Hand-over after my visit to the university prosthetics group

They fit research hands to people with a below-elbow amputation and need an adult right hand with powered fingers and thumb. They want about ten a year. Volunteers wear it for supervised sessions, indoors and dry.

What it must do:
- Each finger closes on its own command, flat to fist within 1.5 s unloaded. The thumb closes and also swings across the palm.
- Grips wanted: hook, key and three-finger pinch.
- Each driven fingertip, thumb included, lifts 0.6 kg. A grip takes up to a second, then rests for five.
- With the power off, the four fingers hold a bag handle loaded with 26 kg, standing still.
- Fingers get knocked sideways on tables and must give, not break. One damaged finger must be replaceable without stripping the rest.
- Thumb, index and middle tips report contact pressure.

Limits:
- Wrist face to longest fingertip at most 235 mm; at most 95 mm across the knuckles.
- 340 g, wrist fitting included. Wearers complain about weight before anything else.
- Residual limbs vary in length, so all drives and electronics stay on the hand side of the wrist.

It mates with their forearm socket: an M12 x 1.5 wrist thread, at least 20 mm of it standing out, and an oval socket end about 55 x 40 mm. Supply and data wires must pass through the middle of that thread. The socket's two-cell battery gives 7.4 V and 6 A, with a switch and fuse.

Cost matters a great deal: this is to be a cheap hand, repaired by students with hand tools.

We would build it in our own prototype workshop, which does small plastic and metal work. Two limits: our printers run rigid plastics only, and ten hands a year will not pay for steel moulds.

**Design reasoning**

## What the loads ask of a knuckle

The 26 kg hangs on four fingers, so each carries 26 × 9.81 / 4 = 64 N. A handle bears on the middle of the first segment, 18.6 mm from the knuckle, which makes 1.18 N m. The joint must hold this unpowered.

The driven case is 0.6 kg, or 5.9 N, at the tip. I let one motor bend both finger joints, so the tip moves up to 130 mm per radian of the knuckle when the finger is nearly flat. That asks 5.9 × 0.130 = 0.76 N m.

At the wrist face the hung load has a lever of about 135 mm: 255 N × 0.135 m = 34 N m.

## Six motors, and where they fit

Four fingers, thumb closing and thumb swing make six axes. Four finger motors lie side by side in the palm at 19 mm pitch. The fifth lies across the palm and swings the thumb. The sixth sits inside the thumb, so its drive need not cross the swing axis.

| Choice | Taken | Alternative | Why it loses |
|---|---|---|---|
| Last gear stage | worm, 20:1 | bevel pair, 1:1 | gives 0.14 N m at the current limit against 0.76, and runs back under load |
| Middle joint's drive | steel link from the palm | a motor of its own | 32 mm of motor plus 13 mm of worm stage exceed the 37 mm segment |
| Middle joint | bending web in a one-piece bone | pinned hinge | no sideways give |
| Link | three 0.4 mm leaves | one 1.2 mm bar | nine times as stiff sideways (1.2³ against 3 × 0.4³) |
| Frame | printed PLA | milled aluminium | over twice the density in a hand short of grams |

## Worm stage: torque against need

The bought gearmotor is 10 x 12 mm with a 100:1 gearbox and runs at 320 rpm unloaded. It gives 0.11 N m per ampere above 0.1 A. I estimate that worm, thrust washer and journals pass 29 %. At the drivers' limit of 1.36 A the joint gets 1.26 × 0.11 × 20 × 0.29 = 0.80 N m; at the rated 0.8 A it gets 0.45 N m.

| Axis | Needs at 5.9 N | Rated / peak |
|---|---|---|
| Finger knuckle | 0.76 N m | 0.45 / 0.80 |
| Thumb knuckle, 68 mm | 0.40 N m | 0.45 / 0.80 |
| Thumb rotation, at most 71 mm | 0.42 N m | 0.45 / 0.80 |

The worm's lead angle is 4.8°. Greased friction of 0.1 gives a friction angle of 5.7°, so on paper it locks itself and needs no brake; the bench test under the trade-offs has to prove it.

The hung load puts 1.18 / 0.00502 = 235 N on the teeth and along the worm. The motor must not take that. It floats in its seat, and the worm runs between a washer on a 2.6 mm wall and a shim on a post. Each printed pocket is gauged and shimmed to 0.05 to 0.15 mm of end play.

## Getting torque into a soft finger

The fork leaves 6.1 mm for a 6 mm wheel, so there is no room for a hub. Two 1.5 mm pins at 3.2 mm radius would carry 184 N each. They enter each polyurethane cheek by 1.95 mm, so they would press on it with 92 / (1.5 × 1.95) = 31 MPa. Ribs of the fork therefore also stand in four idle tooth gaps and share the torque.

The bone is cast with its middle joint bent 40°. The web is 1.3 mm thick and 9.6 mm long. Taken as a plain hinge, it turns about 73° (1.28 rad) from the cast pose to a fist, so its surface stretches 1.28 × 0.65 / 9.6 = 9 %. Polyurethane takes that; PLA would not.

The link pulls on a lever of only 3 mm when the finger is flat: 5.9 × 40.4 / 3.0 = 80 N. At the 2.2 mm hole one leaf has 1.8 × 0.4 mm left, so even alone it sees 110 MPa. Its knee, 4.5 mm off the line of pull, sees more: 80 × 4.5 / 1.07 + 80 / 1.6 = 390 MPa, and up to half as much again inside the curve. Hardened spring steel yields above 1000 MPa.

## From knuckles to wrist

Two girders run along the chassis from the knuckle lugs to a solid neck. In mid-palm, 17.5 N m on a section modulus of 1500 mm³ is 12 MPa. The chassis is printed on its back, so the beads run along the girders and the worms' thrust faces are upright walls.

The wrist stud is bored 7 mm for the wires. At the thread root, 34 N m / 80 mm³ = 430 MPa, so it is Ti-6Al-4V, which yields at about 830 MPa. In steel it would weigh 33 g instead of 19 g. Its collar and a thin nut clamp a 10 mm wall of the chassis.

## Making ten a year

| Pieces | Material | Process | What it asks of the shape |
|---|---|---|---|
| Chassis, cover, cuff halves, thumb mount and carrier, encoder caps | PLA | filament printing; bearing bores reamed | load along the beads, 0.2 mm play |
| Finger and thumb bones | two-part polyurethane (listed as TPU) | cast in printed moulds | two mould halves and a slide |
| Finger, thumb and palm skins | silicone | cast onto bones and cover | holes in cover and finger bones to key into |
| Knuckle and thumb wheels | phosphor bronze | turned, hobbed, drilled | no throat, no hub |
| Shafts, stubs | stainless steel 303 | turned; short flats milled on two shafts | M1.6 pull thread in stubs and knuckle shafts |
| Wrist stud | Ti-6Al-4V | turned, hexagon milled | collar within a 22 mm round bar |
| Link leaves | spring steel | laser-cut, outer two bowed | one outline |
| Hand and sensor boards | FR4 | etched, reflowed | the hand board's parts face the motors |

The main bought parts are the motors, worms, hubbed rotation wheel, acetal bushes, dowels, screws, connectors and barometers. Two barometers potted in silicone sense each of the three tips.

## Wires and current

Six wires leave through the stud, behind a sleeve too thick to pull through it. The board hangs in the cover, and its leads lie in loops so that the cover lifts off before they are unplugged. Finger leads cross the middle joint on its axis.

Four stalled fingers draw 4 × 1.36 = 5.4 A and six would draw 8.2 A, so the thumb grips after the fingers. A stalled motor is cut within a second and rests for five: 1.36 × √(1/6) = 0.56 A rms. At 3.75 Ω that is 1.2 W in each gripping motor; whether the PLA round it stays clear of softening, near 60 °C, has to be tested. At power-up each axis runs gently onto a stop and is zeroed.

## Assembly, and changing a finger

Bushes, motors, shims and stubs go into the chassis first. Then come the links and fingers, the thumb on its pivot shaft, the stud, the cover with its board, and the cuff. The worm stages are run in under load.

A finger comes off with its knuckle shaft and link pin. The shaft is drawn out with an M1.6 screw. At the little finger a soft flap of the palm's skin covers the shaft's end and is first folded aside. The middle finger's shaft comes out toward the ring finger, which must come off first; the ring finger's passes close by the little finger. Index and middle also need cuff and cover off, to unplug their sensors.

## Check against the brief

| Target | Verdict |
|---|---|
| Fist within 1.5 s | met: 105° at 96°/s is 1.1 s unloaded |
| Hook, key, pinch | to be tested; key planned at rotation −36° and thumb 45°, pinch at rotation 29°, index 29.5° and middle 34.5° |
| 0.6 kg at each tip | to be tested: peak torque has only 5 % to spare on a nearly flat finger, and rests on an estimated efficiency; rated torque gives 3.5 N there |
| 26 kg, power off | to be tested; corners see more than the beam stress, so treat it as a short static load. PLA creeps, so the group must say how long the bag hangs. Wheel teeth, thrust walls, the polyurethane round the wheel pins and the wall under the stud's collar must first be worked out, and strengthened where short |
| Sideways knocks | to be tested |
| Finger replaceable | missed: only the little finger surely comes off alone, with one shaft and one pin, the index only with cuff and cover off; the middle needs that and the ring finger off first; the ring past a closed little finger is to be tested. The middle knuckle must move forward until its shaft clears the closed ring finger; how far has to be worked out, within the 24 mm of length to spare. The index's and middle's sensor leads need plugs under a hatch in the cover, in front of the board; their room between the motors has to be checked |
| Pressure at three tips | fitted; calibration to be tested |
| 235 mm long, 95 mm wide | met: 211 mm flat, 82 mm across the knuckles |
| 340 g | missed: fingers 4 × 23, thumb 35, mount 17, palm and wrist 230 give about 374 g, estimated, so 34 g must come out. Motors, metal parts, skin and board take about 130 g of the 230, which leaves 100 g of print. The 34 g must come from thinner walls of chassis, cover and cuff, and whether these still carry the 26 kg has to be worked out |
| Drives and electronics in the hand | met |
| Wrist thread and socket end | met: M12 x 1.5 standing out 23 mm, wires through it, cuff end 55 x 40.5 mm |
| 7.4 V, 6 A | met, with the thumb gripping last |
| Low cost | not costed; parts and workshop hours must be priced before release |
| Repair with hand tools | not shown: knuckle shafts draw out with a screw, but students must try pressing pins and shimming a worm |

Trade-offs I accept:
- The wheels have no throat, so they are wear parts.
- The worm's locking margin is only about 1°. A slip would drop the bag, so the run-in worms must hold 26 kg on a bench, power off and shaken, before anyone wears the hand; if one creeps, it needs a flatter lead. One degree less takes over a tenth of the torque, and the 0.6 kg lift has only 5 % to spare, so a slower gearbox must make it up. The fist's 1.5 s allows up to 100 × 1.5 / 1.1 = 136:1; whether one is sold in this size has to be checked.
- The thumb pivot's rear lug is loaded across its print layers, probably with little in hand. This stays open: its stress has to be worked out, and its web and buttress thickened if it falls short.
- Fully opposed, the thumb lands on the palm at about 40°, short of its 53° end.
- A fingertip yields an estimated 1.8 mm per newton.
- Gears and link slots are unsealed, which suits dry rooms only.
- The titanium stud costs more than a steel one, and its outer thread must be greased or it galls in the socket.

To the prosthetics group: the model that follows does not yet have the lighter palm, the moved middle knuckle or the sensor plugs under their hatch. All three must be in it before we build your ten hands. No volunteer should wear one until its worms have held the bag on the bench.

design.py (build123d, millimetres) builds the pieces and their assembly, and ends with product, the parts list, where each made piece names the folder of its shop programs. Its other words: bodies: what moves as one, the first standing still; joins: how the copies of a body hold; joints: a tree, each at 0 in the pose drawn; stops: copies that meet at the end of a range; loops: pins that close a linkage; couples: gears, screws, belts and cables; cables: drawn only; order: each copy with the way it comes from, and how far; show: about six seconds of the product at work; stands: false if it is held, hung or bolted down; mounted: what a wall, door or bench holds; part_of: the larger machine; limbs: a latch, tab or flap that bends as part of its piece; yearly: how many are made in a year; spec: the ratings, loads, sizes and flows of such a product; drives: what moves each axis; tools: tool points with their payload. Part 1 of 3:

FILE: design.py
"""Six-motor compliant prosthetic right hand, palm up: x toward the thumb, y toward the fingertips, z out of the palm."""

import functools
import itertools
import math

from build123d import *


FAR = 60  # a cut that runs right through the hand
CHAMFER = 0.3
PRESS, SOFT_PRESS, WHEEL_PIN_PRESS = 0.01, 0.25, 0.1  # by which a hole in PLA, and those in the bone, are smaller than their pins
KNURL_L = 2.5  # the stubs are knurled at the end that goes in last
PULL_D, PULL_L, PULL_DRILL_D, PULL_DRILL_L = 1.6, 3, 1.25, 4.5  # stubs and knuckle shafts are drawn out by an M1.6 screw
PRINT_PLAY, RUNNING_BORE = 0.2, 4.03  # between printed pieces, and reamed for a shaft

# Gearmotor, along z from its face
MOTOR_W, MOTOR_T, GEARBOX_L, PLATE_T, CAN_L, MOTOR_L = 12, 10, 9, 0.8, 15, 32
MOTOR_SHAFT_D, MOTOR_SHAFT_L, MOTOR_FLAT, ENCODER_FACE = 2.98, 9.27, 1, 2.8
MAGNET_D, HALL_Y, HALL_T = 7.6, (1.5, 4), 1
# In the palm a cap on each encoder's board keeps the leads off the spinning magnet
CAP_D, CAP_WALL, CAP_START, CAP_END = 10.4, 1, GEARBOX_L + CAN_L + ENCODER_FACE, MOTOR_L + 1.4

# Worm stage. A drive's frame has the wheel on its x axis, the worm under it and the motor toward -y.
# A stock steel worm on a bronze wheel, run in under load until it has bedded its throat; all in lithium grease with MoS2 (friction 0.1)
MODULE, TEETH, PRESSURE_ANGLE, BACKLASH, ROOT_FLARE = 0.5, 20, 20, 0.03, 2.4  # the wheels are hobbed without a throat
WORM_PITCH_D, CENTRES, MOTOR_FACE = 6, 8.06, 13  # with its journal's play a worm may lie 0.14 too near before it binds
LEAD_ANGLE = math.degrees(math.asin(MODULE / WORM_PITCH_D))
WHEEL_PITCH_D = MODULE * TEETH / math.cos(math.radians(LEAD_ANGLE))
LEAD = math.pi * WHEEL_PITCH_D / TEETH
WHEEL_D, WORM_D, WORM_ROOT_D = WHEEL_PITCH_D + 2 * MODULE, WORM_PITCH_D + 2 * MODULE, WORM_PITCH_D - 2.5 * MODULE
# A worm's thrust passes through an ISO 7089 M3 washer to the seat, and through DIN 988 shims to the stub's post
WASHER_D, WASHER_BORE, WASHER_T, THRUST_FACE_D = 7, 3.2, 0.5, 5
# Each printed pocket is gauged and shimmed, 0.2 to 0.8 in steps of 0.1, to an end play of 0.05 to 0.15
SHIM_D, SHIM_BORE, SHIM_T, WORM_PLAY = 6, 3.06, 0.5, 0.1
THRUST_WALL, BLOCK_START = (0.3, 2.9), 5  # from the motor's face, and from the wheel's axis
WORM_START, WORM_END = THRUST_WALL[1] + WASHER_T, MOTOR_FACE + BLOCK_START - SHIM_T - WORM_PLAY
WORM_SCREW_Z, WORM_HUB_END, WORM_THREAD_START = 5.9, 8, 10.2
WORM_BORE, WORM_CHAMFER, GROOVE_TIP, WORM_RELIEF_D = 3.01, (WORM_D - THRUST_FACE_D) / 2, 0.35, WORM_ROOT_D - 0.1
WHEEL_W, WHEEL_BORE, WHEEL_CHAMFER, WHEEL_PLAY = 6, 4, 0.2, 0.3
HUB_D, HUB_L = 8, 6  # of the stock wheel that rotates the thumb; the knuckles have no room for a hub, so their wheels are made without
# A finger's wheel drives its bone by its idle teeth, which lie between ribs of the fork, and by two pins clear of the working teeth
WHEEL_PIN_D, WHEEL_PIN_L, WHEEL_PIN_HOLE = 1.5, 10, 1.55
WHEEL_PIN_R, WHEEL_PIN_ANGLES, KEYED_TEETH = 3.2, (0, 7 * 360 / TEETH), (2, 6)
SET_SCREW_D, SET_SCREW_L, THUMB_SCREW_L, HUB_SCREW_L = 3, 2, 8, 6  # all screws are set with threadlocker

# Shafts, pins and bushes
SHAFT_D = 3.96
SHAFT_FLAT, D_FLAT, FLAT_L = 1.5, 1.2, 5  # a flat lies under its set screw only
RING_D, RING_W = 3.7, 1.3  # two grooves in a knuckle shaft, into which the fork's cheeks relax
KNUCKLE_SHAFT_L, D_SHAFT_L, PIVOT_SHAFT_L = 19.5, 20, 34
D_SHAFT_OFF = 0.7  # the mount's cheek toward the palm is the thicker one
STUB_D, JOURNAL_D, JOURNAL_L, FINGER_STUB_L, THUMB_STUB_L = 3, 2.97, 5, 10.5, 9  # a stub carries each worm's free end
PIN_D, PIN_C_L, PIN_D_L, POST_W = 2, 12, 5, 5.6  # ISO 2338 m6 dowels; the palm's pin and its post pass between the fork's cheeks
BUSH_BORE, BUSH_D, BUSH_L, BUSH_FLANGE, BUSH_T = 4, 5.5, 4, 9.5, 0.75
SEAT_PILOT_D, SEAT_REACH = BUSH_D - 0.2, 10  # a knuckle's two bush seats are drilled and reamed in line

# Motor seats. A seat only keeps its motor from turning: the motor floats on its worm and takes none of its thrust
SEAT_PLAY, SEAT_HALF, SEAT_TOP, SEAT_WALL, SEAT_LIP, SEAT_ARM = 0.15, 6.5, -2.7, 5, 0.4, (15, GEARBOX_L + CAN_L)
MOTOR_FLOAT, BOSS_SLOT, WORM_SLOT, FINGER_BLOCK_END, ROTATION_STUB_END = 0.5, 4.3, 7.6, 10.5, 9
SEAT_RUN_OUT, SEAT_ARM_T = 4.5, 1  # the arms spring 0.4 over the can, which is 19 MPa at their roots
SEAT_END, SEAT_FLOOR = -MOTOR_FACE - GEARBOX_L - CAN_L, -CENTRES - MOTOR_W / 2 - SEAT_PLAY

# Finger linkage: knuckle shaft A, flexure B, link pins C in the bone and D in the palm, fingertip E
AD, AB, BC, CD, CE, BE = 8.55, 37.11, 8.78, 37.04, 32.77, 40.38
# Over the knuckle's 105 degrees the middle joint's web bends 93; as a rigid hinge at B it turns 110
AD_DOWN, AB_UP, KNUCKLE_RANGE = 19, 24, (-28, 77)
LITTLE_X, FINGER_PITCH = -23.5, 19
KNUCKLES = {"little": (110.5, 32.5, 4), "ring": (122, 32.5, 4), "middle": (130, 34, 2), "index": (124.5, 33, -2.5)}  # y, z, roll of the arch
SENSING = ("middle", "index")
PIN_SIDE = {name: 1 if name == "index" else -1 for name in KNUCKLES}
LUG_IN, LUG_OUT, LUG_R, D_LUG_R = 6.3, 9.75, 5.5, 2.3
LUG_BACK, LUG_FRONT, LUG_SHOULDER, LUG_WEB = -8, 7, -7, 1.2
CROWN_R, CROWN_Z = 6, -1.25  # the index finger's outer lug is rounded off under the palm's corner
LEAF_T, LEAF_W, LEAF_HOLE, LEAF_BOW, LINK_SLOT = 0.4, 4, 2.2, 1.2, 2.7
POST_SLOT, POST_FOOT_W = 2.3, 9
LEAF_KNEES, LEAF_KNEE_R = ((10.5, -4.8), (31, 1.5)), 5

# Finger bone, polyurethane of Shore 55 D (E 150 MPa). The shop prints none, so it is poured in a printed mould
FORK_GAP, FORK_W, EYE_R, FORK_EDGE_R, FLEXURE_W, C_LUG_R, CORE_W = 6.1, 10.8, 5.5, 1.2, 9, 2.7, 6
FORK = [(12.6, -6.4), (12.6, 7.6), (7.4, 7.2)]  # the cheeks keep the shank's whole depth up to the eye
CHANNEL_ANGLE, CHANNEL_LOW, CHANNEL_HIGH, CHANNEL_END, SHANK_END = 28, -16.6, -4.3, 35.5, 31.5
# The middle joint, along the line that halves its angle: a long web about B is the hinge; the mesh's back strap is free at the far end
FLEXURE = [(-12, -3.4), (-7, -6.4), (-2, -7.4), (4, -6.2), (11.5, -1.6), (12, 1), (10, 5.8), (4, 4.4), (-12, 3)]
WEB_T, WEB_TOP, WEB_Y, WEB_R = 1.3, -0.3, (-5, 4.6), 1.2
MESH_EYE, MESH_EYE_D, STRAP_END = (-9.5, -2.8), 2, (-0.4, -5.8)
MESH_GAP = [(0.4, -9), STRAP_END, (WEB_Y[0], -5.2), (WEB_Y[0], WEB_TOP - WEB_T), (WEB_Y[1], WEB_TOP - WEB_T), (7.6, -9)]
# The bone's crease takes the lug of pin C when the finger is a fist; the soft walls of the link's slot then fold aside
BONE_CREASE = [(-10.4, 16), (-10.4, 5), (WEB_Y[0] + 0.6, WEB_TOP), (WEB_Y[1], WEB_TOP), (WEB_Y[1], 16)]
SHANK = [(-30, 5.6, 16, 10), (-22, 0, 16.8, 12.4), (-15, -3.6, 15.2, 12.2), (-8, -5.8, 8.9, 11.6), (-1, -7.3, 3, 11.2)]
CORE = [(9, -4.8), (23, -4.3), (25, -3.4), (39.5, -0.7), (40.6, 0.2), (34.2, 4.7),
        (32.6, 4.2), (32.6, 0.6), (24, 0.6), (22, 2.8), (12, 3.4), (9, 2)]
FINGER_SENSORS = [((28.3, 0.6), 0), ((37.4, 2.45), math.degrees(math.atan2(-4.5, 6.4)))]  # seat on the bone, slope

# Finger skin. Sections, from B along the line that halves the middle joint's angle: along, back, palm side, width, fullness of palm side and back
FINGER = [(-29.5, 4, 17.5, 13.2, 4, 3), (-27.5, 2.2, 17.7, 14.6, 3.4, 2.8), (-24.5, 0, 18.2, 15.8, 3, 2.8), (-20.5, -2.8, 18.6, 16.4, 2.8, 2.8),
          (-15, -5.4, 17.2, 16.2, 2.8, 2.8), (-10, -7.8, 13.6, 16, 3, 3.4), (-5.5, -9.8, 9.6, 16.4, 3.2, 4.2), (-1, -10.4, 6, 16.4, 3.4, 4.4),
          (3, -8.8, 5.4, 15.4, 3, 3.6), (7, -6.3, 8.5, 14.6, 2.8, 2.8), (13, -2.8, 11, 14, 2.8, 2.8), (20, 0.3, 13.4, 12.8, 2.8, 2.8),
          (28, 4.2, 18.9, 12.3, 2.8, 2.8), (35, 9.3, 18.7, 11.3, 2.8, 2.8), (39, 12.3, 17.1, 9.4, 2.8, 2.8), (41.3, 14.2, 16, 7.2, 2.8, 2.8)]
PIN_SWELLING = [(4, -3, 3, 9.6), (5.6, -3.4, 6.4, 12), (8.2, -3.4, 7.8, 13), (12, -3, 7.2, 12.6), (17, -2, 4.4, 9)]  # along BE
ROOT_CUT = [(-5, 16), (6.4, 16), (6.4, 0.6), (12.2, -6), (13, -14), (-5, -14)]  # room for the palm's lugs
SKIN_CHANNEL_END = CHANNEL_END + 0.5

# Thumb: it rotates about y. Its knuckle stands over that axis, a little toward the palm and skewed, so that it closes toward the fingers
PIVOT_X, PIVOT_Z, PIVOT_START, ROTATION_WHEEL_Y = 43, 28.5, 38.7, 53.5
THUMB_Y, THUMB_R, THUMB_IN, THUMB_ROLL, THUMB_SKEW, THUMB_UP = 72, 10, 1.5, 24, 15, 51
# The palm's notch lets the opposed thumb close until its pad lies on the root of the index finger
ROTATION_RANGE, THUMB_RANGE = (-57, 29), (-11, 53)
REAR_LUG, FRONT_LUG, PIVOT_LUG_R, LUG_FOOT_X, END_PLAY = (47, 50.3), (68.7, 72.7), 3.9, (-9, 1), 0.3
REAR_LUG_CHAMFER = 1  # it lets the cover's ear taper
# Under the ear and behind the mount's hood, a web ties the rear lug to the girder and a buttress ties it to the thumb's bed
STAY_END, STAY_TOP, BUTTRESS_X, BUTTRESS_TOE, BUTTRESS_HEEL = 49.1, PIVOT_Z + 0.7, 40.8, (43.8, 44), 49
SWING_FLOOR, SWING_START, SWING_END = PIVOT_Z - 10, 58, THUMB_Y + 10.5  # the chassis is cut down for the mount and the thumb's leads
ROTATION_STOP = (27, 38), (63.8, 67.6), (0, PIVOT_Z + 1)  # the post on which the mount lands when the thumb is fully opposed
# The thumb wheel's screw stands out into a bridge between the mount's cheeks, which so takes the thumb's torque
BRIDGE_R, BRIDGE_W, THUMB_SCREW_LEAN, DRIVE_HOLE_D = (6.1, 9.4), 7, 360 / TEETH, 3.03
# The mount is one closed body from the ear to the knuckle. Sections about the pivot, from the knuckle along y: along, across, skew,
# half width, underside, widest, top, fullness above and below
MOUNT_BODY = [(-22.6, 0, 0, 7, -5.4, 0, 7, 2.1, 2), (-19, -0.3, 2, 8.1, -5.6, 1, 8.2, 2.5, 2), (-15, -0.1, 6, 9.6, -5.8, 2, 9.6, 3.2, 2.2),
              (-10.5, 0.2, 12, 10.8, -5.4, 4, 11.8, 4.5, 2.4), (-5.4, -1, 15, 11, -4.4, 6.5, 14.4, 6, 2.8), (-0.6, -2.1, 15, 10.9, -2, 8, 15.4, 6, 4),
              (3.1, -2.7, 15, 10.3, 0, 7.5, 13.8, 5, 5), (5.8, -3.1, 15, 9.4, 1.8, 6, 9.6, 4, 5), (7.4, -3.5, 15, 8.4, 3.2, 4.4, 5.6, 4, 4)]
# The carrier's heel lands on the rear wall of the mount's pocket when the thumb is open
MOUNT_IN, MOUNT_FLOOR, CHEEK_FOOT, CHIN_Y, SPOT_FACE_D = 6.75, 3.8, 2, 8.6, 5.5
KEEL = [(-2.4, -3.1), (-15, 5.6)]  # the mount's flat that lands on the post
CARRIER_BACK, CARRIER_END, CARRIER_EYE_R = -15.8, -9, 5.8
BARB, BARB_Y, BARB_Z = 0.6, (16, 16.4, 20), (-13.5, -7.5)  # the soft bone snaps over one on each side of the carrier
# Skin sections: along, back, palm side, width
THUMB = [(1, -18.8, 2, 22), (12, -19.5, 2, 23), (25, -19.5, 1.5, 22.4), (38, -19, 1.5, 21), (48, -16.5, 2.8, 18.5),
         (56, -12, 5.5, 16), (62, -9, 7, 16), (68, -6, 6, 15), (72, -3.7, 3.5, 12), (74, -1.8, 0.6, 7)]
THUMB_ROOT_CUT = [(-5, 8), (8.6, 8), (1.6, -22), (-5, -22)]
DIMPLE, DIMPLE_R, LEAD_NOTCH_W, LEAD_NOTCH_END = (45, -22.6), 6, 3.6, 14
WRINKLE, WRINKLE_R = (37.5, -20), 1.5  # across the back, behind the dimple
THUMB_SKIN, TROUGH, TROUGH_TOP, THUMB_CORE_W = 1.4, (8, 48), -6, 8
ROOF_Y, ROOF_T, ROOF_R = (10, 38), 1.4, 2.5  # the bone closes over the carrier, and bears on it in a pinch
THUMB_CORE = [(46, -14.6), (56, -9.6), (68, -3.6), (69.5, -1.6), (69.5, 1.4), (60.5, 1.4), (59, 0), (50, -3), (46, -3)]
THUMB_SENSORS = [((54.5, -1.5), math.degrees(math.atan2(3, 9))), ((65, 1.4), 0)]

# Palm and cuff. Sections: y, left, right, back, widest, height of heel, hollow and ball, dip toward the thumb, fullness above and below
CUFF = [(0, -27.5, 27.5, 0, 20, 40.5, 40.5, 40.5, 0, 2, 2),
        (12, -27.5, 27.5, 0.5, 20, 40, 40, 40, 0, 2, 2),
        (20, -29, 29.5, 1.5, 22, 38.5, 38.5, 38.5, 0, 2.3, 2.2),
        (28, -31.5, 34.5, 3.5, 24.5, 36.5, 36, 36.5, 0, 4, 2.6),
        (34.5, -33, 37, 4.5, 25, 36.5, 36, 36.5, 0, 5, 2.7)]
PALM = [CUFF[-1],
        (45, -34.5, 39.5, 5.5, 25, 41, 39, 43, 0, 4, 2.8),
        (55, -37.5, 42.5, 7, 25, 46, 41, 48.5, 0, 3.5, 2.8),
        (65, -38.5, 44, 8.5, 25, 48, 41.5, 49.5, 6.5, 3.5, 2.9),
        (75, -38.5, 44.5, 10.5, 25, 47.5, 41.5, 48, 10, 3.6, 3.2),
        (87, -37.5, 44.5, 12.5, 25, 44.5, 41, 44.5, 6, 4.2, 3.8),
        (100, -37, 44.5, 14, 25, 39.5, 39.5, 41, 1.5, 6, 4.3),
        (113, -37, 44.5, 15, 25, 38.5, 38.5, 39, 0, 8, 4.5),
        (142, -37, 44.5, 17, 25, 38, 38, 38, 0, 8, 4.5)]
CRESTS, DIP_SPAN = (0, 0.65), (0.36, 0.72)  # shares of the half width over which heel and ball rise, and the ball falls again into the thumb's notch
CUFF_L, PALM_END = CUFF[-1][0], 150
WRIST_Z, PARTING, NOSE_Z, NOSE_R = 20, 24.5, 18, 7
WALL, PALM_SKIN, REBATE, ROOM_START = 3.3, 1.5, 2, CUFF_L + 2.5
THUMB_BED_X = 38
THUMB_BED = [(39, 19, 26, 4), (44, 16, 28, 13), (49, 14, 28, 24), (54, 13, 28, 29), (60, 13, 28, 28),
             (70, 13.5, 27, 20), (80, 15, 26, 10), (86, 18, 24, 4)]
COVER_END = 116
COVER_FRONT = [(-42, 114), (-34.2, 114), (-34.2, 101), (-13.1, 101), (-13.1, 112.5), (3, 112.5), (5, 117.5), (21, 119.5), (25, COVER_END),
               (39, COVER_END), (40.6, 118), (40.6, 124), (48, 121)]
# Beside the index finger the skin goes on alone, and rises over the outer lug. Its middle, and its sections: along, height, width
HORN_X, HORN = 39.5, [(104, 34, 7), (112, 37.4, 9.6), (118, 39, 11), (125, 39.4, 11.2)]
THUMB_NOTCH = [(48, 45), (41.5, 48.5), (37.5, 52), (32.5, 56), (29.5, 60), (28.5, 65), (28.8, 72), (30.8, 77.6), (36, 82), (48, 86)]
EAR_X, EAR_TIP, EAR = 34, 48.1, [(38, 31, 5), (41, 32.2, 11.2), (44, 33.4, 19), (46.7, 34.2, 26.6), (48, 34.3, 29), (50, 34.3, 29.2)]  # as the horn's
OIL_HOLE, OIL_HOLE_D = (42.1, 45.6), 1.6
# Under the cover the shaft's end, the rear lug and the mount turn in a spindle: radius, along. Below it the cover is open
PIVOT_ROOM = [(0, 43.6), (4.25, 47.85), (4.25, 48.5), (7.4, 49.2), (10.5, 55), (0, 65)]
PIVOT_PADS, DRAFT = [(40.6, (37, 46.6), PIVOT_Z + 2.4), (29.5, (46.7, THUMB_Y), PIVOT_Z + 1)], 5  # from x outward, along y, up to z
WING_START = 102  # beside the little finger the skin goes on alone, as a soft flap
GRID_CORNER, GRID_PITCH, GRID_LINES, GRID_RIB, GRID_PROUD = (-18, 87), 3, (9, 6), 0.6, 0.25
# The skin runs through the cover in holes that widen inward, and so rivets itself on: seen from above, and on each side along y
SKIN_KEYS = {41: (-24, -12, 0, 12, 24), 50: (-12, 6, 29), 62: (-29, -14, 0, 20), 74: (-29, -14, 0, 22), 86: (-4, 9, 29),
             97: (-26, 10, 34), 108: (-8, -1), 110: (14, 31)}
SIDE_KEYS, SIDE_KEY_Z, SKIN_KEY_D = {-1: (42, 56, 70, 84), 1: (90, 101, 111)}, 29, (4.4, 3)
WINDOW_Y, WINDOW, WINDOW_R = 95, (8, 3.5), 0.8  # through skin and cover, behind the little finger
PRY_SLOT = (-FAR, -35.4), (99, 107), (PARTING - 1.2, PARTING)  # in the chassis's rim, for a blade that lifts the cover
HOOKS = (4.2, 105.6, 1), (-13.7, 92.8, -1)  # x, y, side of the barb
HOOK_W, HOOK_T, HOOK_BARB, CATCH_Z, CATCH_H = 6, 1.3, 0.8, 23, 2  # the barbs let go on a 45 degree ramp once the cuff is off

# Two girders carry the held load from the knuckles to the wrist: 17.5 N m on a section modulus of 1500 mm3 in mid-palm, along the beads.
# The thumb side's bridges the rotation motor. Their plans, and their height along y
LITTLE_GIRDER = [(-40, 35), (-15.2, 35), (-15.2, 38), (-28.4, 49.5), (-31.4, 64), (-31.4, 83.5), (-29.5, 83.5), (-29.5, 102),
                 (-30, 105.5), (-40, 105.5)]
THUMB_GIRDER = [(15.2, 35), (29.5, 35), (29.5, 60), (27.8, 68), (27.8, 80), (26.8, 87), (26.8, 97.5), (28, 97.5), (28, 119), (20, 119), (20, 103),
                (21.8, 103), (21.8, 47), (15.2, 39)]
GIRDER_TOP, GIRDER_FLARE, FLARE_END = [(35, 39.5), (62, 39.5), (84, 36), (100, 35), (110, 32), (119, 32)], 30, 50
LITTLE_GIRDER_TOP = [(35, 34.6), (50, 34.6), (58, 36.5), (119, 36.5)]
SILL_END, SILL_TOP = ROTATION_WHEEL_Y - SEAT_HALF, 13.5  # the sill leads the floor's thrust into the neck
ROTATION_LIFT, ROTATION_SLIDE = 5.4, 26  # the rotation motor slides in under the girder at this height, and then drops into its seat
LEAD_WAY_Y, LEAD_WAY_Z, LEAD_WAY = 76, 22, (11, 4.6)  # the thumb's and the index motor's plugs pass through the girder here

# Wrist
NECK_START, NECK_X, NECK_Z, NECK_R = 26.5, (-27, 29.5), (9.5, 32.5), (10, 6)  # corners below and above
NECK_END = ROOM_START + PRINT_PLAY
TONGUE_W, TONGUE_T = 30, 3  # the cover's share of the neck, under the cuff's screws
CUFF_OPENING, CUFF_RIM_R, SEAM_STEP_X, SEAM_STEP_Z = (24, 22), 0.6, 21, 19
CUFF_SCREWS, CUFF_SCREW_Y, CUFF_SCREW_SEAT, COUNTERBORE_D = (-11, 11), 30.5, 34.4, 6.4
CUFF_SCREW_L, CUFF_PAD_D, M3_CLEAR, NUT_SEAT, NUT_AF, NUT_H = 30, 7, 3.4, 7.2, 5.5, 2.4
STUD_D, STUD_PITCH, STUD_OUT, STUD_BORE = 12, 1.5, 23, 7  # M12 x 1.5 prosthetic wrist thread
# The stud's collar and an ISO 4035 nut clamp a closed wall of the chassis; the cuff's opening is a tube that bears on the same wall
STUD_WALL, STUD_AF, STUD_COLLAR_H, STUD_NUT_H, STUD_END_Y = (10, 20), 18, 3, 6, 28
STUD_BOSS = (34, 28, 13), (52, 25, 8)  # width, height and corner at the collar and at the neck
STUD_L, STUD_IN, STUD_THREADS = STUD_OUT + STUD_WALL[0], STUD_END_Y - STUD_WALL[0], (26, 12)
# The stud is bare titanium, its outer thread greased; on the printed wall it takes 3 N m and threadlocker
STUD_CHAMFER, STUD_BORE_CHAMFER = 1, 0.4

# Boards and leads
BOARD_X, BOARD_Y, BOARD_Z, BOARD_T, BOARD_CORNER, BOARD_HOLE = (-28, 21.4), (48, 88), 34.8, 1.2, 3, 3.2
BOARD_SCREWS = (-24.8, 52.5), (17.5, 51.4), (17.5, 82.5), (-23.5, 83.5)
BOARD_SCREW_L, POST_D, INSERT_D, INSERT_L = 5, 7.5, 4, 4
SOCKET_ROWS, SUPPLY_SOCKET = (60.3, 68, 73.6), (-12.1, 51.5)
SOCKETS = {name: (x, SOCKET_ROWS[row]) for name, x, row in (
    ("little", -21.7, 0), ("ring", -11.8, 2), ("middle", 12, 2), ("index", 15.2, 1), ("thumb", 0.1, 2), ("rotation", -9.8, 0),
    ("middle tip", -15.5, 1), ("index tip", -5.6, 1), ("thumb tip", 4.3, 1))}
SH, EH, EH_PITCH = (8, 2.9, 4.25, 6.3), (17.5, 3.8, 6, 8.1), 2.5  # JST SH and EH, six ways, upright: length, width, height, mated height
MOTOR_SH = (SH[0] + 2, *SH[1:])  # JST SH, eight ways: two contacts for each of a motor's poles
SENSOR_BOARD, SENSOR_BOARD_T, CHIP, CHIP_Y = (7.5, 7.5), 0.8, (5, 3, 1.2), 1.5
FINGER_LEAD_D, THUMB_LEAD_D, BUNDLE_D = 1.2, 1, 1.6  # six and up to four twisted cores of 32 AWG, 0.4 across; six of 30 AWG
CLAMP_PLACES = ((17.5, 74.5, 18.5), 0), ((4.5, 80, 15.5), 90)  # for the thumb's leads and the fingers': seat, turn
CLAMP_SIZE, CLAMP_BORE, CLAMP_RISE = (4, 7, 1), 2.5, 3
STOP_D, STOP_BORE, STOP_L = 8.4, 5.6, 6  # a sleeve shrunk on the harness, too thick to pull out through the stud


def turned(point, angle):
    c, s = math.cos(math.radians(angle)), math.sin(math.radians(angle))
    return point[0] * c - point[1] * s, point[0] * s + point[1] * c


def corner(a, b, opposite):
    """The angle between the sides a and b of a triangle."""
    return math.degrees(math.acos((a * a + b * b - opposite * opposite) / (2 * a * b)))


def flexure_bend(knuckle):
    """How far BE stands off AB when the knuckle has closed by that angle."""
    dab = AD_DOWN + AB_UP + knuckle
    bd = math.dist(turned((AD, 0), dab), (AB, 0))
    return 180 + corner(AB, bd, AD) - corner(bd, BC, CD) - corner(BC, BE, CE)


# A finger is drawn about B, with y along BE.
PIP_BEND = flexure_bend(0)
PIN_C, PALM_PIN = turned((BC, 0), corner(BC, BE, CE)), turned((AD, 0), -AD_DOWN)


def from_knuckle(u, v):
    return turned((u - AB, v), -PIP_BEND)


ROOT_PLANE = Plane((0, *from_knuckle(0, 0)), x_dir=(0, *turned((1, 0), -PIP_BEND)), z_dir=(1, 0, 0))
CHANNEL_PLANE = Plane(ROOT_PLANE.origin, x_dir=(1, 0, 0), z_dir=(0, *turned((-1, 0), CHANNEL_ANGLE - PIP_BEND)))
HALF_BENT = Rot(-PIP_BEND / 2, 0, 0)
MESH_PLANE = Plane(HALF_BENT * Plane.YZ.location)
FORK_STOP = turned(PALM_PIN, -AB_UP - KNUCKLE_RANGE[0])[1] + D_LUG_R  # the fork's bridge lands on the link's post when the finger is flat
WHEEL_IN_FINGER = Pos(0, *from_knuckle(0, 0)) * Rot(-PIP_BEND - AB_UP, 0, 0)
WHEEL_PINS = [turned((WHEEL_PIN_R, 0), angle) for angle in WHEEL_PIN_ANGLES]

# Sensor leads, buried in the skins; a finger's crosses the middle joint on its axis
TIP_LEAD = [(-4.35, 37.8, 2.7), (-4.35, 34.5, 3.6), (-4.35, 30, 1.2), (-4.35, 25, 0.8), (-4.8, 17, -0.4), (-5.6, 8, -1.4), (-6.1, 0, 0)]
FINGER_LEAD = [TIP_LEAD[-1], (-6.7, *from_knuckle(28, -2.6)), (-7, *from_knuckle(17, 0.4)), (-6.2, *from_knuckle(5.2, 3.3))]
THUMB_LEADS = [[(3.4, 63, 2), (5.4, 56, -1.4), (7.2, 46, -5), (8.8, 38, -5.2), (9.5, 30, -5.2), (11.4, 25, -6.2)],
               [(3.4, 53, -1.4), (6, 48, -2.6), (8.1, 42, -3.5), (8.7, 34, -3.7), (9.1, 26, -3.7), (11.4, 20, -5)]]
THUMB_LINK = [(-3.4, 62.3, 2.2), (-4.9, 59.5, 1.4), (-4.9, 55, -0.4), (-3.4, 52.2, -1.4)]  # four cores, from one board's pads to the other's

# Frames
STATIONS = {name: Pos(LITTLE_X + k * FINGER_PITCH, y, z) * Rot(0, roll, 0) for k, (name, (y, z, roll)) in enumerate(KNUCKLES.items())}
FINGERS = {name: station * Rot(AB_UP, 0, 0) * Pos(0, AB, 0) * Rot(PIP_BEND, 0, 0) for name, station in STATIONS.items()}
MOUNT = Pos(PIVOT_X, THUMB_Y, PIVOT_Z) * Rot(0, THUMB_ROLL, 0)
SKEW = Rot(0, 0, THUMB_SKEW) * Pos(-THUMB_IN, 0, 0)
KNUCKLE_IN_MOUNT = SKEW * Pos(0, 0, THUMB_R) * Rot(THUMB_UP, 0, 0) * Rot(0, 180, 0)
THUMB_FRAME = MOUNT * KNUCKLE_IN_MOUNT
THUMB_SCREW_FRAME = THUMB_FRAME * Rot(THUMB_SCREW_LEAN, 0, 0)
DRIVES = {**STATIONS, "thumb": THUMB_FRAME * Rot(0, 0, 180), "rotation": Pos(PIVOT_X, ROTATION_WHEEL_Y, PIVOT_Z) * Rot(0, 0, -90)}
MOTOR_IN_DRIVE = Location(Plane((0, -MOTOR_FACE, -CENTRES), x_dir=(0, 0, 1), z_dir=(0, 1, 0)))
WHEEL_IN_DRIVE = Location(Plane((0, 0, 0), x_dir=(0, 0, -1), z_dir=(1, 0, 0)))
BOARD = Pos(0, 0, BOARD_Z) * Rot(0, 180, 0)  # its parts face the motors
CLAMPS = [Pos(seat) * Rot(0, 0, turn) for seat, turn in CLAMP_PLACES]
ACROSS = Rot(0, 90, 0)
FROM_BELOW = (Align.CENTER, Align.CENTER, Align.MIN)


def eased(rows, count):
    """Rows at even steps, on curves that pass through the given ones and never overshoot them."""
    steps = [math.dist(a, b) for a, b in zip(rows, rows[1:])]
    rates = [[(v - u) / h for u, v in zip(a, b)] for a, b, h in zip(rows, rows[1:], steps)]
    slopes = [rates[0], *([2 * p * q / (p + q) if p * q > 0 else 0 for p, q in zip(a, b)] for a, b in zip(rates, rates[1:])), rates[-1]]
    out = []
    for i in range(count):
        s, k = i * sum(steps) / (count - 1), 0
        while k < len(steps) - 1 and s > steps[k]:
            s, k = s - steps[k], k + 1
        t, h = s / steps[k], steps[k]
        out.append([(1 + 2 * t) * (1 - t) ** 2 * a + t * (1 - t) ** 2 * h * p + t * t * (3 - 2 * t) * b + t * t * (t - 1) * h * q
                    for a, b, p, q in zip(rows[k], rows[k + 1], slopes[k], slopes[k + 1])])
    return out


def oval(upper, lower, count):
    """Points round a unit oval; a fullness of 2 gives a circle, 6 nearly a square."""
    points = []
    for k in range(count):
        c, s = turned((1, 0), 360 * (k - 0.5) / count)
        n = upper if s > 0 else lower
        r = (abs(c) ** n + abs(s) ** n) ** (-1 / n)
        points.append((r * c, r * s))
    return points


def lofted(outlines):
    wires = []
    for outline in outlines:
        p, half = [Vector(q) for q in outline], len(outline) // 2
        out, back = (p[1] - p[-1]) / 2, (p[half + 1] - p[half - 1]) / 2
        halves = (p[:half + 1], [out, back]), (p[half:] + p[:1], [back, out])
        wires.append(Wire([Edge.make_spline(q, ways, parameters=list(range(half + 1)), scale=False) for q, ways in halves]))
    return Solid.make_loft(wires)


def hand_body(rows, inset=0.0):
    """The palm or the cuff as one solid, that far under its surface."""
    def ramp(a, span):
        return math.sin(min(max(a - span[0], 0) / (span[1] - span[0]), 1) * math.pi / 2) ** 2
    outlines = []
    for y, left, right, back, widest, heel, hollow, ball, dip, upper, lower in eased(rows, 2 * len(rows) - 2):
        points = []
        for a, b in oval(upper, lower, 32):
            top = hollow + ((ball if a > 0 else heel) - hollow) * ramp(abs(a), CRESTS) - dip * ramp(a, DIP_SPAN)
            height = top - widest if b > 0 else widest - back
            points.append(((left + right) / 2 + a * ((right - left) / 2 - inset), y, widest + b * (height - inset)))
        outlines.append(points)
    return lofted(outlines)


def digit_body(rows, inset=0.0, fullness=2.8):
    """A finger or thumb as one solid along y, that far under its surface; a row may end in a fullness of its own."""
    return lofted([[(a * (width / 2 - inset), y, (back + palm) / 2 + b * ((palm - back) / 2 - inset)) for a, b in oval(*(own or 2 * [fullness]), 16)]
                   for y, back, palm, width, *own in eased(rows, 2 * len(rows))])


def block(x, y, z):
    """A box between two values on each axis."""
    (x0, x1), (y0, y1), (z0, z1) = sorted(x), sorted(y), sorted(z)
    return Solid.make_box(x1 - x0, y1 - y0, z1 - z0, Plane((x0, y0, z0)))


def rod(d, start, end):
    way = Vector(end) - Vector(start)
    return Solid.make_cylinder(d / 2, way.length, Plane(Vector(start), z_dir=way))


def bore(d, start, end, lead_in=CHAMFER):
    """A hole with a lead-in at its start."""
    mouth = Plane(Vector(start), z_dir=Vector(end) - Vector(start))
    return rod(d, start, end).fuse(Solid.make_cone(d / 2 + lead_in, d / 2, lead_in, mouth))


def both_ways(d, length):
    """A hole along z, about its middle, with a lead-in at each end."""
    return bore(d, (0, 0, length / 2), (0, 0, 0)).fuse(bore(d, (0, 0, -length / 2), (0, 0, 0))).clean()


def both(half):
    return -half, half


def wire_way(points, d, play=0.1):
    path, steps = Edge.make_spline([Vector(p) for p in points]), 4 * len(points)
    stations = [(path @ (k / steps), path % (k / steps)) for k in range(steps + 1)]
    return Solid.make_loft([Wire.make_circle(d / 2 + play, Plane(at, x_dir=ahead.cross(Vector(1, 0, 0)), z_dir=ahead)) for at, ahead in stations])


def sensor_places(seats):
    return [Pos(0, *at) * Rot(slope, 0, 0) for at, slope in seats]


def sensor_room():
    """A sensor board with its barometer and capacitors."""
    top, across = SENSOR_BOARD_T, both(CHIP[0] / 2)
    board = block(both(SENSOR_BOARD[0] / 2), both(SENSOR_BOARD[1] / 2), (0, top))
    barometer = block(across, (CHIP_Y - CHIP[1] / 2, CHIP_Y + CHIP[1] / 2), (0, top + CHIP[2]))
    capacitors = block(across, (-2, CHIP_Y), (0, top + 0.7))
    return board.fuse(barometer, capacitors)


# ---------------------------------------------------------------- drives

def make_gearmotor():
    can_end = -GEARBOX_L - CAN_L
    with BuildPart() as motor:
        for z in (-PLATE_T, -6, -GEARBOX_L):  # gearbox plates
            add(block(both(MOTOR_W / 2), both(MOTOR_T / 2), (z, z + PLATE_T)))
        for side in (-1, 1):
            add(rod(2.2, (side * 3.7, side * 3.3, -GEARBOX_L), (side * 3.7, side * 3.3, 0)))  # posts
            add(rod(4.4, (-side * 3.2, side * 2.5, -8.2), (-side * 3.2, side * 2.5, -6.6)))  # first gears
            add(rod(1, (-side * 3.2, side * 2.5, -GEARBOX_L), (-side * 3.2, side * 2.5, 0)))
        add(rod(3.9, (0, 0, 0), (0, 0, 0.6)))
        with BuildSketch(Plane.XY.offset(-GEARBOX_L)):
            Circle(MOTOR_W / 2)
            Rectangle(MOTOR_W, MOTOR_T, mode=Mode.INTERSECT)
        extrude(amount=-CAN_L)
        add(rod(5, (0, 0, can_end), (0, 0, can_end - 1.2)))
        add(block(both(MOTOR_W / 2 - 0.5), both(MOTOR_T / 2), (can_end - 1.2, can_end - ENCODER_FACE)))  # encoder board
        for side in (-1, 1):
            add(block((side * 2, side * 4.5), HALL_Y, (-CAP_START, -CAP_START - HALL_T)))  # Hall sensors
        add(rod(1, (0, 0, can_end), (0, 0, -MOTOR_L)))
        add(rod(MAGNET_D, (0, 0, -MOTOR_L + 2.4), (0, 0, -MOTOR_L)))  # magnet disc
        add(rod(MOTOR_SHAFT_D + 0.06, (0, 0, -1), (0, 0, 1)), mode=Mode.SUBTRACT)
        with GridLocations(9, 0, 2, 1):
            Hole(0.8, 0.8)
    return motor.part


def make_encoder_cap():
    with BuildPart() as cap:
        add(rod(CAP_D, (0, 0, -CAP_START), (0, 0, -CAP_END)))
        add(rod(CAP_D - 2 * CAP_WALL, (0, 0, -CAP_START), (0, 0, CAP_WALL - CAP_END)), mode=Mode.SUBTRACT)
        add(block(both(CAP_D), (HALL_Y[0] - CHAMFER, CAP_D), (0, -CAP_START - HALL_T - PRINT_PLAY)), mode=Mode.SUBTRACT)  # over the Hall sensors
    return cap.part


def make_gearmotor_shaft():
    with BuildPart() as shaft:
        add(rod(MOTOR_SHAFT_D, (0, 0, -5.1), (0, 0, MOTOR_SHAFT_L)))
        add(block(both(2), (MOTOR_FLAT, 2), (1, MOTOR_SHAFT_L)), mode=Mode.SUBTRACT)
        add(rod(6.6, (0, 0, -3.4), (0, 0, -0.9)))  # last gear
    return shaft.part


@functools.cache
def make_worm():
    root, past = WORM_ROOT_D / 2, WORM_D / 2 + 0.2
    flare = GROOVE_TIP / 2 + (past - root) * math.tan(math.radians(PRESSURE_ANGLE))
    groove = Wire.make_polygon([(root, 0, -GROOVE_TIP / 2), (past, 0, -flare), (past, 0, flare), (root, 0, GROOVE_TIP / 2)])
    one_turn = Solid.sweep(groove, Wire(Edge.make_helix(LEAD, LEAD, root)), is_frenet=True)
    tip, relief = WORM_D / 2, WORM_RELIEF_D / 2
    with BuildPart() as worm:
        with BuildSketch(Plane.XZ):
            Polygon((0, WORM_START), (tip - WORM_CHAMFER, WORM_START), (tip, WORM_START + WORM_CHAMFER), (tip, WORM_HUB_END),
                    (relief, WORM_HUB_END), (relief, WORM_THREAD_START), (tip, WORM_THREAD_START),
                    (tip, WORM_END - WORM_CHAMFER), (tip - WORM_CHAMFER, WORM_END), (0, WORM_END), align=None)
        revolve(axis=Axis.Z)
        for turn in range(-3, 4):
            add(one_turn.moved(Pos(0, 0, MOTOR_FACE + turn * LEAD)), mode=Mode.SUBTRACT)
        add(bore(WORM_BORE, (0, 0, WORM_END), (0, 0, 0)), mode=Mode.SUBTRACT)
        add(rod(SET_SCREW_D, (0, 0.6, WORM_SCREW_Z), (0, WORM_D, WORM_SCREW_Z)), mode=Mode.SUBTRACT)
    return worm.part


@functools.cache
def wheel_teeth(width=WHEEL_W):
    """Right-hand helical involute teeth about z; one points along x in the middle plane."""
    pitch, angle = WHEEL_PITCH_D / 2, math.radians(PRESSURE_ANGLE)
    base, root, tip = pitch * math.cos(angle), pitch - 1.25 * MODULE, WHEEL_D / 2
    involute = lambda r: math.tan(a := math.acos(base / r)) - a
    half = lambda r: math.degrees((LEAD / 2 - BACKLASH) / (2 * pitch) + involute(pitch) - involute(max(r, base)))
    twist = math.degrees(width * math.tan(math.radians(LEAD_ANGLE)) / pitch)
    flank = (root, ROOT_FLARE), (root + 0.1, ROOT_FLARE / 4), (base, 0), (pitch, 0), (tip, 0)
    with BuildSketch(Plane.XY.offset(-width / 2)) as outline:
        with BuildLine():
            for k in range(TEETH):
                at = lambda r, off: turned((r, 0), 360 * k / TEETH - twist / 2 + off)
                for side in (-1, 1):
                    Spline([at(r, side * (half(r) + flare)) for r, flare in flank])
                Line(at(tip, -half(tip)), at(tip, half(tip)))
                Line(at(root, half(root) + ROOT_FLARE), at(root, 360 / TEETH - half(root) - ROOT_FLARE))
        make_face()
    return Solid.extrude_linear_with_rotation(outline.sketch.face(), (0, 0, 0), (0, 0, width), twist)


def make_finger_wheel():
    with BuildPart() as wheel:
        add(wheel_teeth())
        add(bore(WHEEL_BORE, (0, 0, WHEEL_W / 2), (0, 0, -WHEEL_W), WHEEL_CHAMFER), mode=Mode.SUBTRACT)
        with Locations(*[(-z, y) for y, z in WHEEL_PINS]):
            Hole(WHEEL_PIN_HOLE / 2)
    return wheel.part


def make_thumb_wheel():
    with BuildPart() as wheel:
        add(wheel_teeth())
        add(bore(WHEEL_BORE, (0, 0, WHEEL_W / 2), (0, 0, -WHEEL_W), WHEEL_CHAMFER), mode=Mode.SUBTRACT)
        add(rod(SET_SCREW_D, (-1, 0, 0), (-WHEEL_D, 0, 0)), mode=Mode.SUBTRACT)
    return wheel.part


HUB_SCREW_Z, HUB_SCREW_WAY = -WHEEL_W / 2 - HUB_L / 2, (*turned((1, 0), 90 - THUMB_ROLL), 0)


def make_rotation_wheel():
    screw = Vector(0, 0, HUB_SCREW_Z)
    with BuildPart() as wheel:
        add(wheel_teeth())
        add(rod(HUB_D, (0, 0, 0), (0, 0, -WHEEL_W / 2 - HUB_L)))
        chamfer(wheel.edges().sort_by(Axis.Z)[0], CHAMFER)
        add(bore(WHEEL_BORE, (0, 0, -WHEEL_W / 2 - HUB_L), (0, 0, WHEEL_W), WHEEL_CHAMFER), mode=Mode.SUBTRACT)
        add(rod(SET_SCREW_D, screw + Vector(HUB_SCREW_WAY), screw + Vector(HUB_SCREW_WAY) * HUB_D), mode=Mode.SUBTRACT)
    return wheel.part


def pin(d, length, flat=None, span=None):
    """A chamfered rod about its middle; flat: its height on the +y side, over that span of z."""
    with BuildPart() as part:
        Cylinder(d / 2, length)
        chamfer(part.edges().filter_by(GeomType.CIRCLE), CHAMFER)
        if flat:
            add(block(both(d), (flat, d), span), mode=Mode.SUBTRACT)
    return part.part


PIVOT_FLAT_Z = ROTATION_WHEEL_Y - HUB_SCREW_Z - PIVOT_START - PIVOT_SHAFT_L / 2


RINGS = both((FORK_GAP + FORK_W) / 4)


def pull_thread(end):
    """The tapped hole in a pin's -z end."""
    with BuildPart() as hole:
        with BuildSketch(Plane.XZ):
            with Locations((0, end)):
                Polygon((0, 0), (PULL_D / 2, 0), (PULL_D / 2, PULL_L), (PULL_DRILL_D / 2, PULL_L),
                        (PULL_DRILL_D / 2, PULL_DRILL_L - 0.3 * PULL_DRILL_D), (0, PULL_DRILL_L), align=None)
        revolve(axis=Axis.Z)
    return hole.part


def make_knuckle_shaft():
    with BuildPart() as shaft:
        add(pin(SHAFT_D, KNUCKLE_SHAFT_L))
        with BuildSketch(Plane.XZ):
            with Locations(*[(RING_D / 2, z) for z in RINGS]):
                Rectangle(1, RING_W, align=(Align.MIN, Align.CENTER))
        revolve(axis=Axis.Z, mode=Mode.SUBTRACT)
        add(pull_thread(-KNUCKLE_SHAFT_L / 2), mode=Mode.SUBTRACT)
    return shaft.part


def make_d_shaft():
    return pin(SHAFT_D, D_SHAFT_L, D_FLAT, [z - D_SHAFT_OFF for z in both(FLAT_L / 2)])


def make_pivot_shaft():
    return pin(SHAFT_D, PIVOT_SHAFT_L, SHAFT_FLAT, (PIVOT_FLAT_Z - FLAT_L / 2, PIVOT_FLAT_Z + FLAT_L / 2))


def stub(length):
    with BuildPart() as part:
        add(rod(STUB_D, (0, 0, -length / 2), (0, 0, length / 2 - JOURNAL_L)))
        add(rod(JOURNAL_D, (0, 0, length / 2 - JOURNAL_L), (0, 0, length / 2)))
        ends = part.edges().filter_by(GeomType.CIRCLE).sort_by(Axis.Z)
        chamfer([ends[0], ends[-1]], CHAMFER)
        add(pull_thread(-length / 2), mode=Mode.SUBTRACT)
    return part.part


def make_finger_stub():
    return stub(FINGER_STUB_L)


def make_thumb_stub():
    return stub(THUMB_STUB_L)


def make_knuckle_bush():
    with BuildPart() as bush:
        add(rod(BUSH_D, (0, 0, BUSH_T - BUSH_L), (0, 0, 0)))
        chamfer(bush.edges().sort_by(Axis.Z)[0], CHAMFER)
        add(rod(BUSH_FLANGE, (0, 0, 0), (0, 0, BUSH_T)))
        add(bore(BUSH_BORE, (0, 0, BUSH_T), (0, 0, -BUSH_L), 0.2), mode=Mode.SUBTRACT)
    return bush.part


@functools.cache
def motor_room():
    """What a motor, its encoder and its worm need, in the drive's frame."""
    half, gearbox_end = MOTOR_T / 2 + SEAT_PLAY, -MOTOR_FACE - GEARBOX_L - MOTOR_FLOAT
    arm = [-MOTOR_FACE - y for y in SEAT_ARM]
    lip = MOTOR_T / 2 - SEAT_LIP
    lip_z = -CENTRES + math.sqrt((MOTOR_W / 2 + 0.1) ** 2 - lip ** 2)
    with BuildPart() as room:
        with BuildSketch(Plane.XZ.offset(MOTOR_FACE)):
            with Locations((0, -CENTRES)):
                Circle(MOTOR_W / 2 + SEAT_PLAY)
                Rectangle(MOTOR_W, CENTRES, align=(Align.CENTER, Align.MIN))
            Rectangle(2 * half, 40, mode=Mode.INTERSECT)
        extrude(amount=GEARBOX_L + CAN_L)
        add(block(both(half), (THRUST_WALL[0] - MOTOR_FACE, gearbox_end), (SEAT_FLOOR, 0)))
        add(block(both(half), (SEAT_END, -MOTOR_FACE - CAP_END - MOTOR_FLOAT), (SEAT_FLOOR, 0)))
        add(block(both(half), (arm[0] + 1, arm[1] - 1), (SEAT_FLOOR, 0)))
        with BuildSketch(Plane.XZ.offset(-arm[0])):  # the two lips that snap over the can
            for side in (-1, 1):
                Polygon((side * half, lip_z - 0.7), (side * lip, lip_z), (side * lip, lip_z + 0.3), (side * half, lip_z + 1.3), align=None)
        extrude(amount=arm[0] - arm[1], mode=Mode.SUBTRACT)
        for width, start in ((BOSS_SLOT, -MOTOR_FACE), (WORM_SLOT, THRUST_WALL[1] - MOTOR_FACE)):  # the thrust wall stands between the two
            with BuildSketch(Plane.XZ.offset(-start)):
                with Locations((0, -CENTRES)):
                    Circle(width / 2)
                    Rectangle(width, CENTRES, align=(Align.CENTER, Align.MIN))
            extrude(amount=start - BLOCK_START)
    return room.part

@functools.cache
def seat_block(foot, run_out=0.0):
    """The stock round a motor, down to z = foot; a slit frees the two snap arms at its end, and the walls may run out toward it."""
    slit = -MOTOR_FACE - SEAT_ARM[0]
    with BuildPart() as seat:
        add(block(both(SEAT_HALF), (SEAT_WALL - MOTOR_FACE, SEAT_END), (foot, SEAT_TOP)))
        with BuildSketch(Plane.YZ):
            Polygon((slit, SEAT_FLOOR), (slit + 1, SEAT_FLOOR), (slit + 1 + run_out, SEAT_TOP), (slit, SEAT_TOP), align=None)
        extrude(amount=SEAT_HALF, both=True, mode=Mode.SUBTRACT)
        for side in (-1, 1):
            add(block((side * (MOTOR_T / 2 + SEAT_PLAY + SEAT_ARM_T), side * SEAT_HALF), (slit, SEAT_END), (SEAT_FLOOR, 0)), mode=Mode.SUBTRACT)
    return seat.part


# ---------------------------------------------------------------- fingers

def link_channel(end, behind=0):
    """The way of the steel link, from the back of the root to the palm side of the flexure."""
    with BuildPart() as channel:
        with BuildSketch(CHANNEL_PLANE.offset(behind)):
            with Locations((0, (CHANNEL_LOW + CHANNEL_HIGH) / 2)):
                RectangleRounded(FORK_GAP, CHANNEL_HIGH - CHANNEL_LOW, 2)
        extrude(amount=-end - behind)
        with BuildSketch(Plane.YZ):
            with Locations(PIN_C):
                Circle(LEAF_W / 2 + 0.5)
                Polygon((-7, -2.5), (0, -2.5), turned((LEAF_W / 2 + 0.5, 0), -20), (5, 6), (-7, 6), align=None)
        extrude(amount=LINK_SLOT / 2, both=True)
    return channel.part


def root_cut():
    with BuildPart() as cut:
        with BuildSketch(ROOT_PLANE):
            Polygon(*ROOT_CUT[::-1], align=None)
        extrude(amount=10, both=True)
    return cut.part


@functools.cache
def bone_stock():
    """The finger bone before the link's way and the wheel's room are cut."""
    with BuildPart(mode=Mode.PRIVATE) as fork:
        with BuildSketch(ROOT_PLANE):
            Circle(EYE_R)
            Polygon(turned((EYE_R, 0), -96), *FORK, turned((EYE_R, 0), 103), align=None)
        extrude(amount=FORK_W / 2, both=True)
        fillet(fork.edges().filter_by(Axis.X, reverse=True), FORK_EDGE_R)
    with BuildPart() as bone:
        add(digit_body(SHANK).moved(HALF_BENT))
        add(root_cut(), mode=Mode.SUBTRACT)
        add(block((SHANK_END, 50), both(20), both(10)).moved(ROOT_PLANE.location), mode=Mode.SUBTRACT)
        add(fork.part)
        with BuildSketch(MESH_PLANE):  # the mesh that serves as the middle joint
            Polygon(*FLEXURE, align=None)
        extrude(amount=FLEXURE_W / 2, both=True)
        with BuildSketch(MESH_PLANE) as cells:
            Polygon(*MESH_GAP[::-1], align=None)
            Polygon(*BONE_CREASE, align=None)
            fillet(cells.vertices().filter_by(lambda v: abs(v.Y) < abs(STRAP_END[1]) - 0.1), WEB_R)
            with Locations(MESH_EYE):
                Circle(MESH_EYE_D / 2)
        extrude(amount=10, both=True, mode=Mode.SUBTRACT)
        with BuildSketch(Plane.YZ):
            Polygon(*CORE, align=None)
        extrude(amount=CORE_W / 2, both=True)
        with BuildSketch(Plane.YZ):  # the lug for the link's pin
            with Locations(PIN_C):
                Circle(C_LUG_R)
                Polygon(turned((C_LUG_R, 0), 50), turned((C_LUG_R, 0), 185), (-2.2, -3.4), (5.5, -4), (5.5, -1), align=None)
        extrude(amount=FLEXURE_W / 2, both=True)
    return bone.part


@functools.cache
def wheel_room():
    """Between the fork's cheeks: room for the wheel and the link's post, less the ribs that stand in the wheel's idle teeth."""
    reach, keyed = WHEEL_D / 2 + WHEEL_PLAY, [tooth * 360 / TEETH - AB_UP for tooth in KEYED_TEETH]
    with BuildPart(mode=Mode.PRIVATE) as ribs:
        with BuildSketch(ROOT_PLANE):
            Polygon((0, 0), *(turned((2 * reach, 0), angle) for angle in keyed), align=None)
        extrude(amount=FORK_GAP, both=True)
        add(wheel_teeth(FORK_GAP).moved(WHEEL_IN_FINGER * WHEEL_IN_DRIVE), mode=Mode.SUBTRACT)
    with BuildPart() as room:
        with BuildSketch(ROOT_PLANE.rotated((CHANNEL_ANGLE, 0, 0))):
            Circle(reach)
            Rectangle(20, 2 * reach, align=(Align.MAX, Align.CENTER))
        extrude(amount=FORK_GAP / 2, both=True)
        add(block((0, FORK[0][0]), (-15, FORK_STOP), both(FORK_GAP / 2)).moved(ROOT_PLANE.location))
        add(ribs.part, mode=Mode.SUBTRACT)
    return room.part


@functools.cache
def make_finger_bone():
    knuckle = Location(Plane(ROOT_PLANE.origin, z_dir=(1, 0, 0)))
    with BuildPart() as bone:
        add(bone_stock())
        add(link_channel(CHANNEL_END), mode=Mode.SUBTRACT)
        add(wheel_room(), mode=Mode.SUBTRACT)
        add(both_ways(SHAFT_D - SOFT_PRESS, FORK_W).moved(knuckle), mode=Mode.SUBTRACT)  # grips the knuckle shaft
        for y, z in WHEEL_PINS:
            add(both_ways(WHEEL_PIN_D - WHEEL_PIN_PRESS, FORK_W).moved(WHEEL_IN_FINGER * Pos(0, y, z) * ACROSS), mode=Mode.SUBTRACT)
        add(both_ways(PIN_D - SOFT_PRESS, FLEXURE_W).moved(Pos(0, *PIN_C) * ACROSS), mode=Mode.SUBTRACT)
    return bone.part


@functools.cache
def finger_form():
    """The finger's outside, as the mould shapes it."""
    with BuildPart() as form:
        add(digit_body(FINGER).moved(HALF_BENT))
        add(root_cut(), mode=Mode.SUBTRACT)
        add(digit_body(PIN_SWELLING, fullness=4))
        add(rod(PIN_D + 0.2, (-10, *PIN_C), (10, *PIN_C)), mode=Mode.SUBTRACT)
    return form.part


@functools.cache
def make_finger_skin():
    with BuildPart() as skin:
        add(finger_form())
        add(link_channel(SKIN_CHANNEL_END), mode=Mode.SUBTRACT)
        add(bone_stock(), mode=Mode.SUBTRACT)
    return skin.part


def finger_sensing():
    """The two sensor boards and their lead, which are cast into a sensing finger."""
    return [*(sensor_room().moved(place) for place in sensor_places(FINGER_SENSORS)), wire_way(TIP_LEAD + FINGER_LEAD[1:], FINGER_LEAD_D)]


def make_tip_lead():
    """The length of a finger's sensor lead that bends with its outer segment."""
    return wire_way(TIP_LEAD + FINGER_LEAD[1:], FINGER_LEAD_D, 0) & block(both(10), (0, 50), both(10))


def make_sensing_finger_skin():
    with BuildPart() as skin:
        add(make_finger_skin())
        for buried in finger_sensing():
            add(buried, mode=Mode.SUBTRACT)
    return skin.part


LEAF_MID, LEAF_HALF = CD / 2, CD / 2 + LEAF_W / 2
LEAF_RADIUS = round((LEAF_HALF ** 2 + LEAF_BOW ** 2) / (2 * LEAF_BOW))


def leaf_outline():
    """The flat leaf, from its hole at D along x to its hole at C."""
    line = [(0, 0), *LEAF_KNEES, (CD, 0)]
    with BuildSketch() as leaf:
        with BuildLine() as middle:
            FilletPolyline(*line, radius=LEAF_KNEE_R)
        SlotArc(middle.wire(), LEAF_W)
        with Locations(line[0], line[-1]):
            Circle(LEAF_HOLE / 2, mode=Mode.SUBTRACT)
    return leaf.sketch


def make_centre_leaf():
    with BuildPart() as leaf:
        extrude(leaf_outline(), amount=LEAF_T / 2, both=True, dir=(0, 0, 1))
    return leaf.part


def bowed_leaf(side):
    """An outer leaf: its tips bear on the centre leaf, its middle stands off."""
    axis_z = side * (LEAF_T / 2 - math.sqrt(LEAF_RADIUS ** 2 - LEAF_HALF ** 2))
    with BuildPart() as leaf:
        extrude(leaf_outline(), amount=3, dir=(0, 0, side))
        with BuildSketch(Plane.XZ):
            with Locations((LEAF_MID, axis_z)):
                Circle(LEAF_RADIUS + LEAF_T)
                Circle(LEAF_RADIUS, mode=Mode.SUBTRACT)
        extrude(amount=10, both=True, mode=Mode.INTERSECT)
    return leaf.part


def make_right_leaf():
    return bowed_leaf(1)


def make_left_leaf():
    return bowed_leaf(-1)


# ---------------------------------------------------------------- thumb

def carrier_barbs():
    rear, crest, front = BARB_Y
    side = [(SEAT_HALF + out, y) for out, y in ((-0.5, rear), (0, rear), (BARB, crest), (BARB, crest + 0.8), (0, front), (-0.5, front))]
    with BuildPart() as barbs:
        with BuildSketch(Plane.XY.offset(BARB_Z[0])):
            Polygon(*side, align=None)
        extrude(amount=BARB_Z[1] - BARB_Z[0])
        mirror(about=Plane.YZ)
    return barbs.part


def make_thumb_carrier():
    with BuildPart() as carrier:
        with BuildSketch(Plane.YZ) as side:
            Polygon((CARRIER_END, CARRIER_BACK), (MOTOR_FACE, CARRIER_BACK), (MOTOR_FACE, SEAT_TOP),
                    (4, SEAT_TOP), (-4, -4), (CARRIER_END, -4.6), align=None)
            fillet(side.vertices().group_by(Axis.X)[0].sort_by(Axis.Y)[0], 4)
            Circle(CARRIER_EYE_R)
        extrude(amount=SEAT_HALF, both=True)
        add(seat_block(CARRIER_BACK).moved(Rot(0, 0, 180)))
        add(carrier_barbs())
        add(motor_room().moved(Rot(0, 0, 180)), mode=Mode.SUBTRACT)
        add(rod(2 * CARRIER_EYE_R + 0.4, (-WORM_SLOT / 2, 0, 0), (WORM_SLOT / 2, 0, 0)), mode=Mode.SUBTRACT)
        add(bore(RUNNING_BORE, (SEAT_HALF, 0, 0), (-SEAT_HALF, 0, 0)), mode=Mode.SUBTRACT)
        add(bore(STUB_D - PRESS, (0, CARRIER_END, -CENTRES), (0, 0, -CENTRES)), mode=Mode.SUBTRACT)
    return carrier.part


MOTOR_ROOF = -CENTRES + MOTOR_W / 2 + SEAT_PLAY


@functools.cache
def thumb_pocket():
    """The dummy that keeps room for carrier, motor and leads while the skin is cast."""
    end = MOTOR_FACE + MOTOR_L + 0.5
    with BuildPart() as dummy:
        add(block(both(SEAT_HALF), (-10, -SEAT_END), (CARRIER_BACK, SEAT_TOP)))
        add(carrier_barbs())
        add(block(both(MOTOR_T / 2 + SEAT_PLAY), (-10, end), (SEAT_FLOOR, MOTOR_ROOF)))
        for groove_end, floor in ((1 - SEAT_END, CARRIER_BACK - 1), (4 - SEAT_END, CARRIER_BACK + 0.2)):
            add(block(both(LEAD_NOTCH_W / 2 - 0.5), (-10, groove_end), (floor, SEAT_FLOOR)))
        with BuildSketch(Plane.XY.offset(CARRIER_BACK)):  # the motor's leads come out on the back
            SlotOverall(2 * LEAD_NOTCH_END, LEAD_NOTCH_W, rotation=90)
        extrude(amount=-6)
    return dummy.part
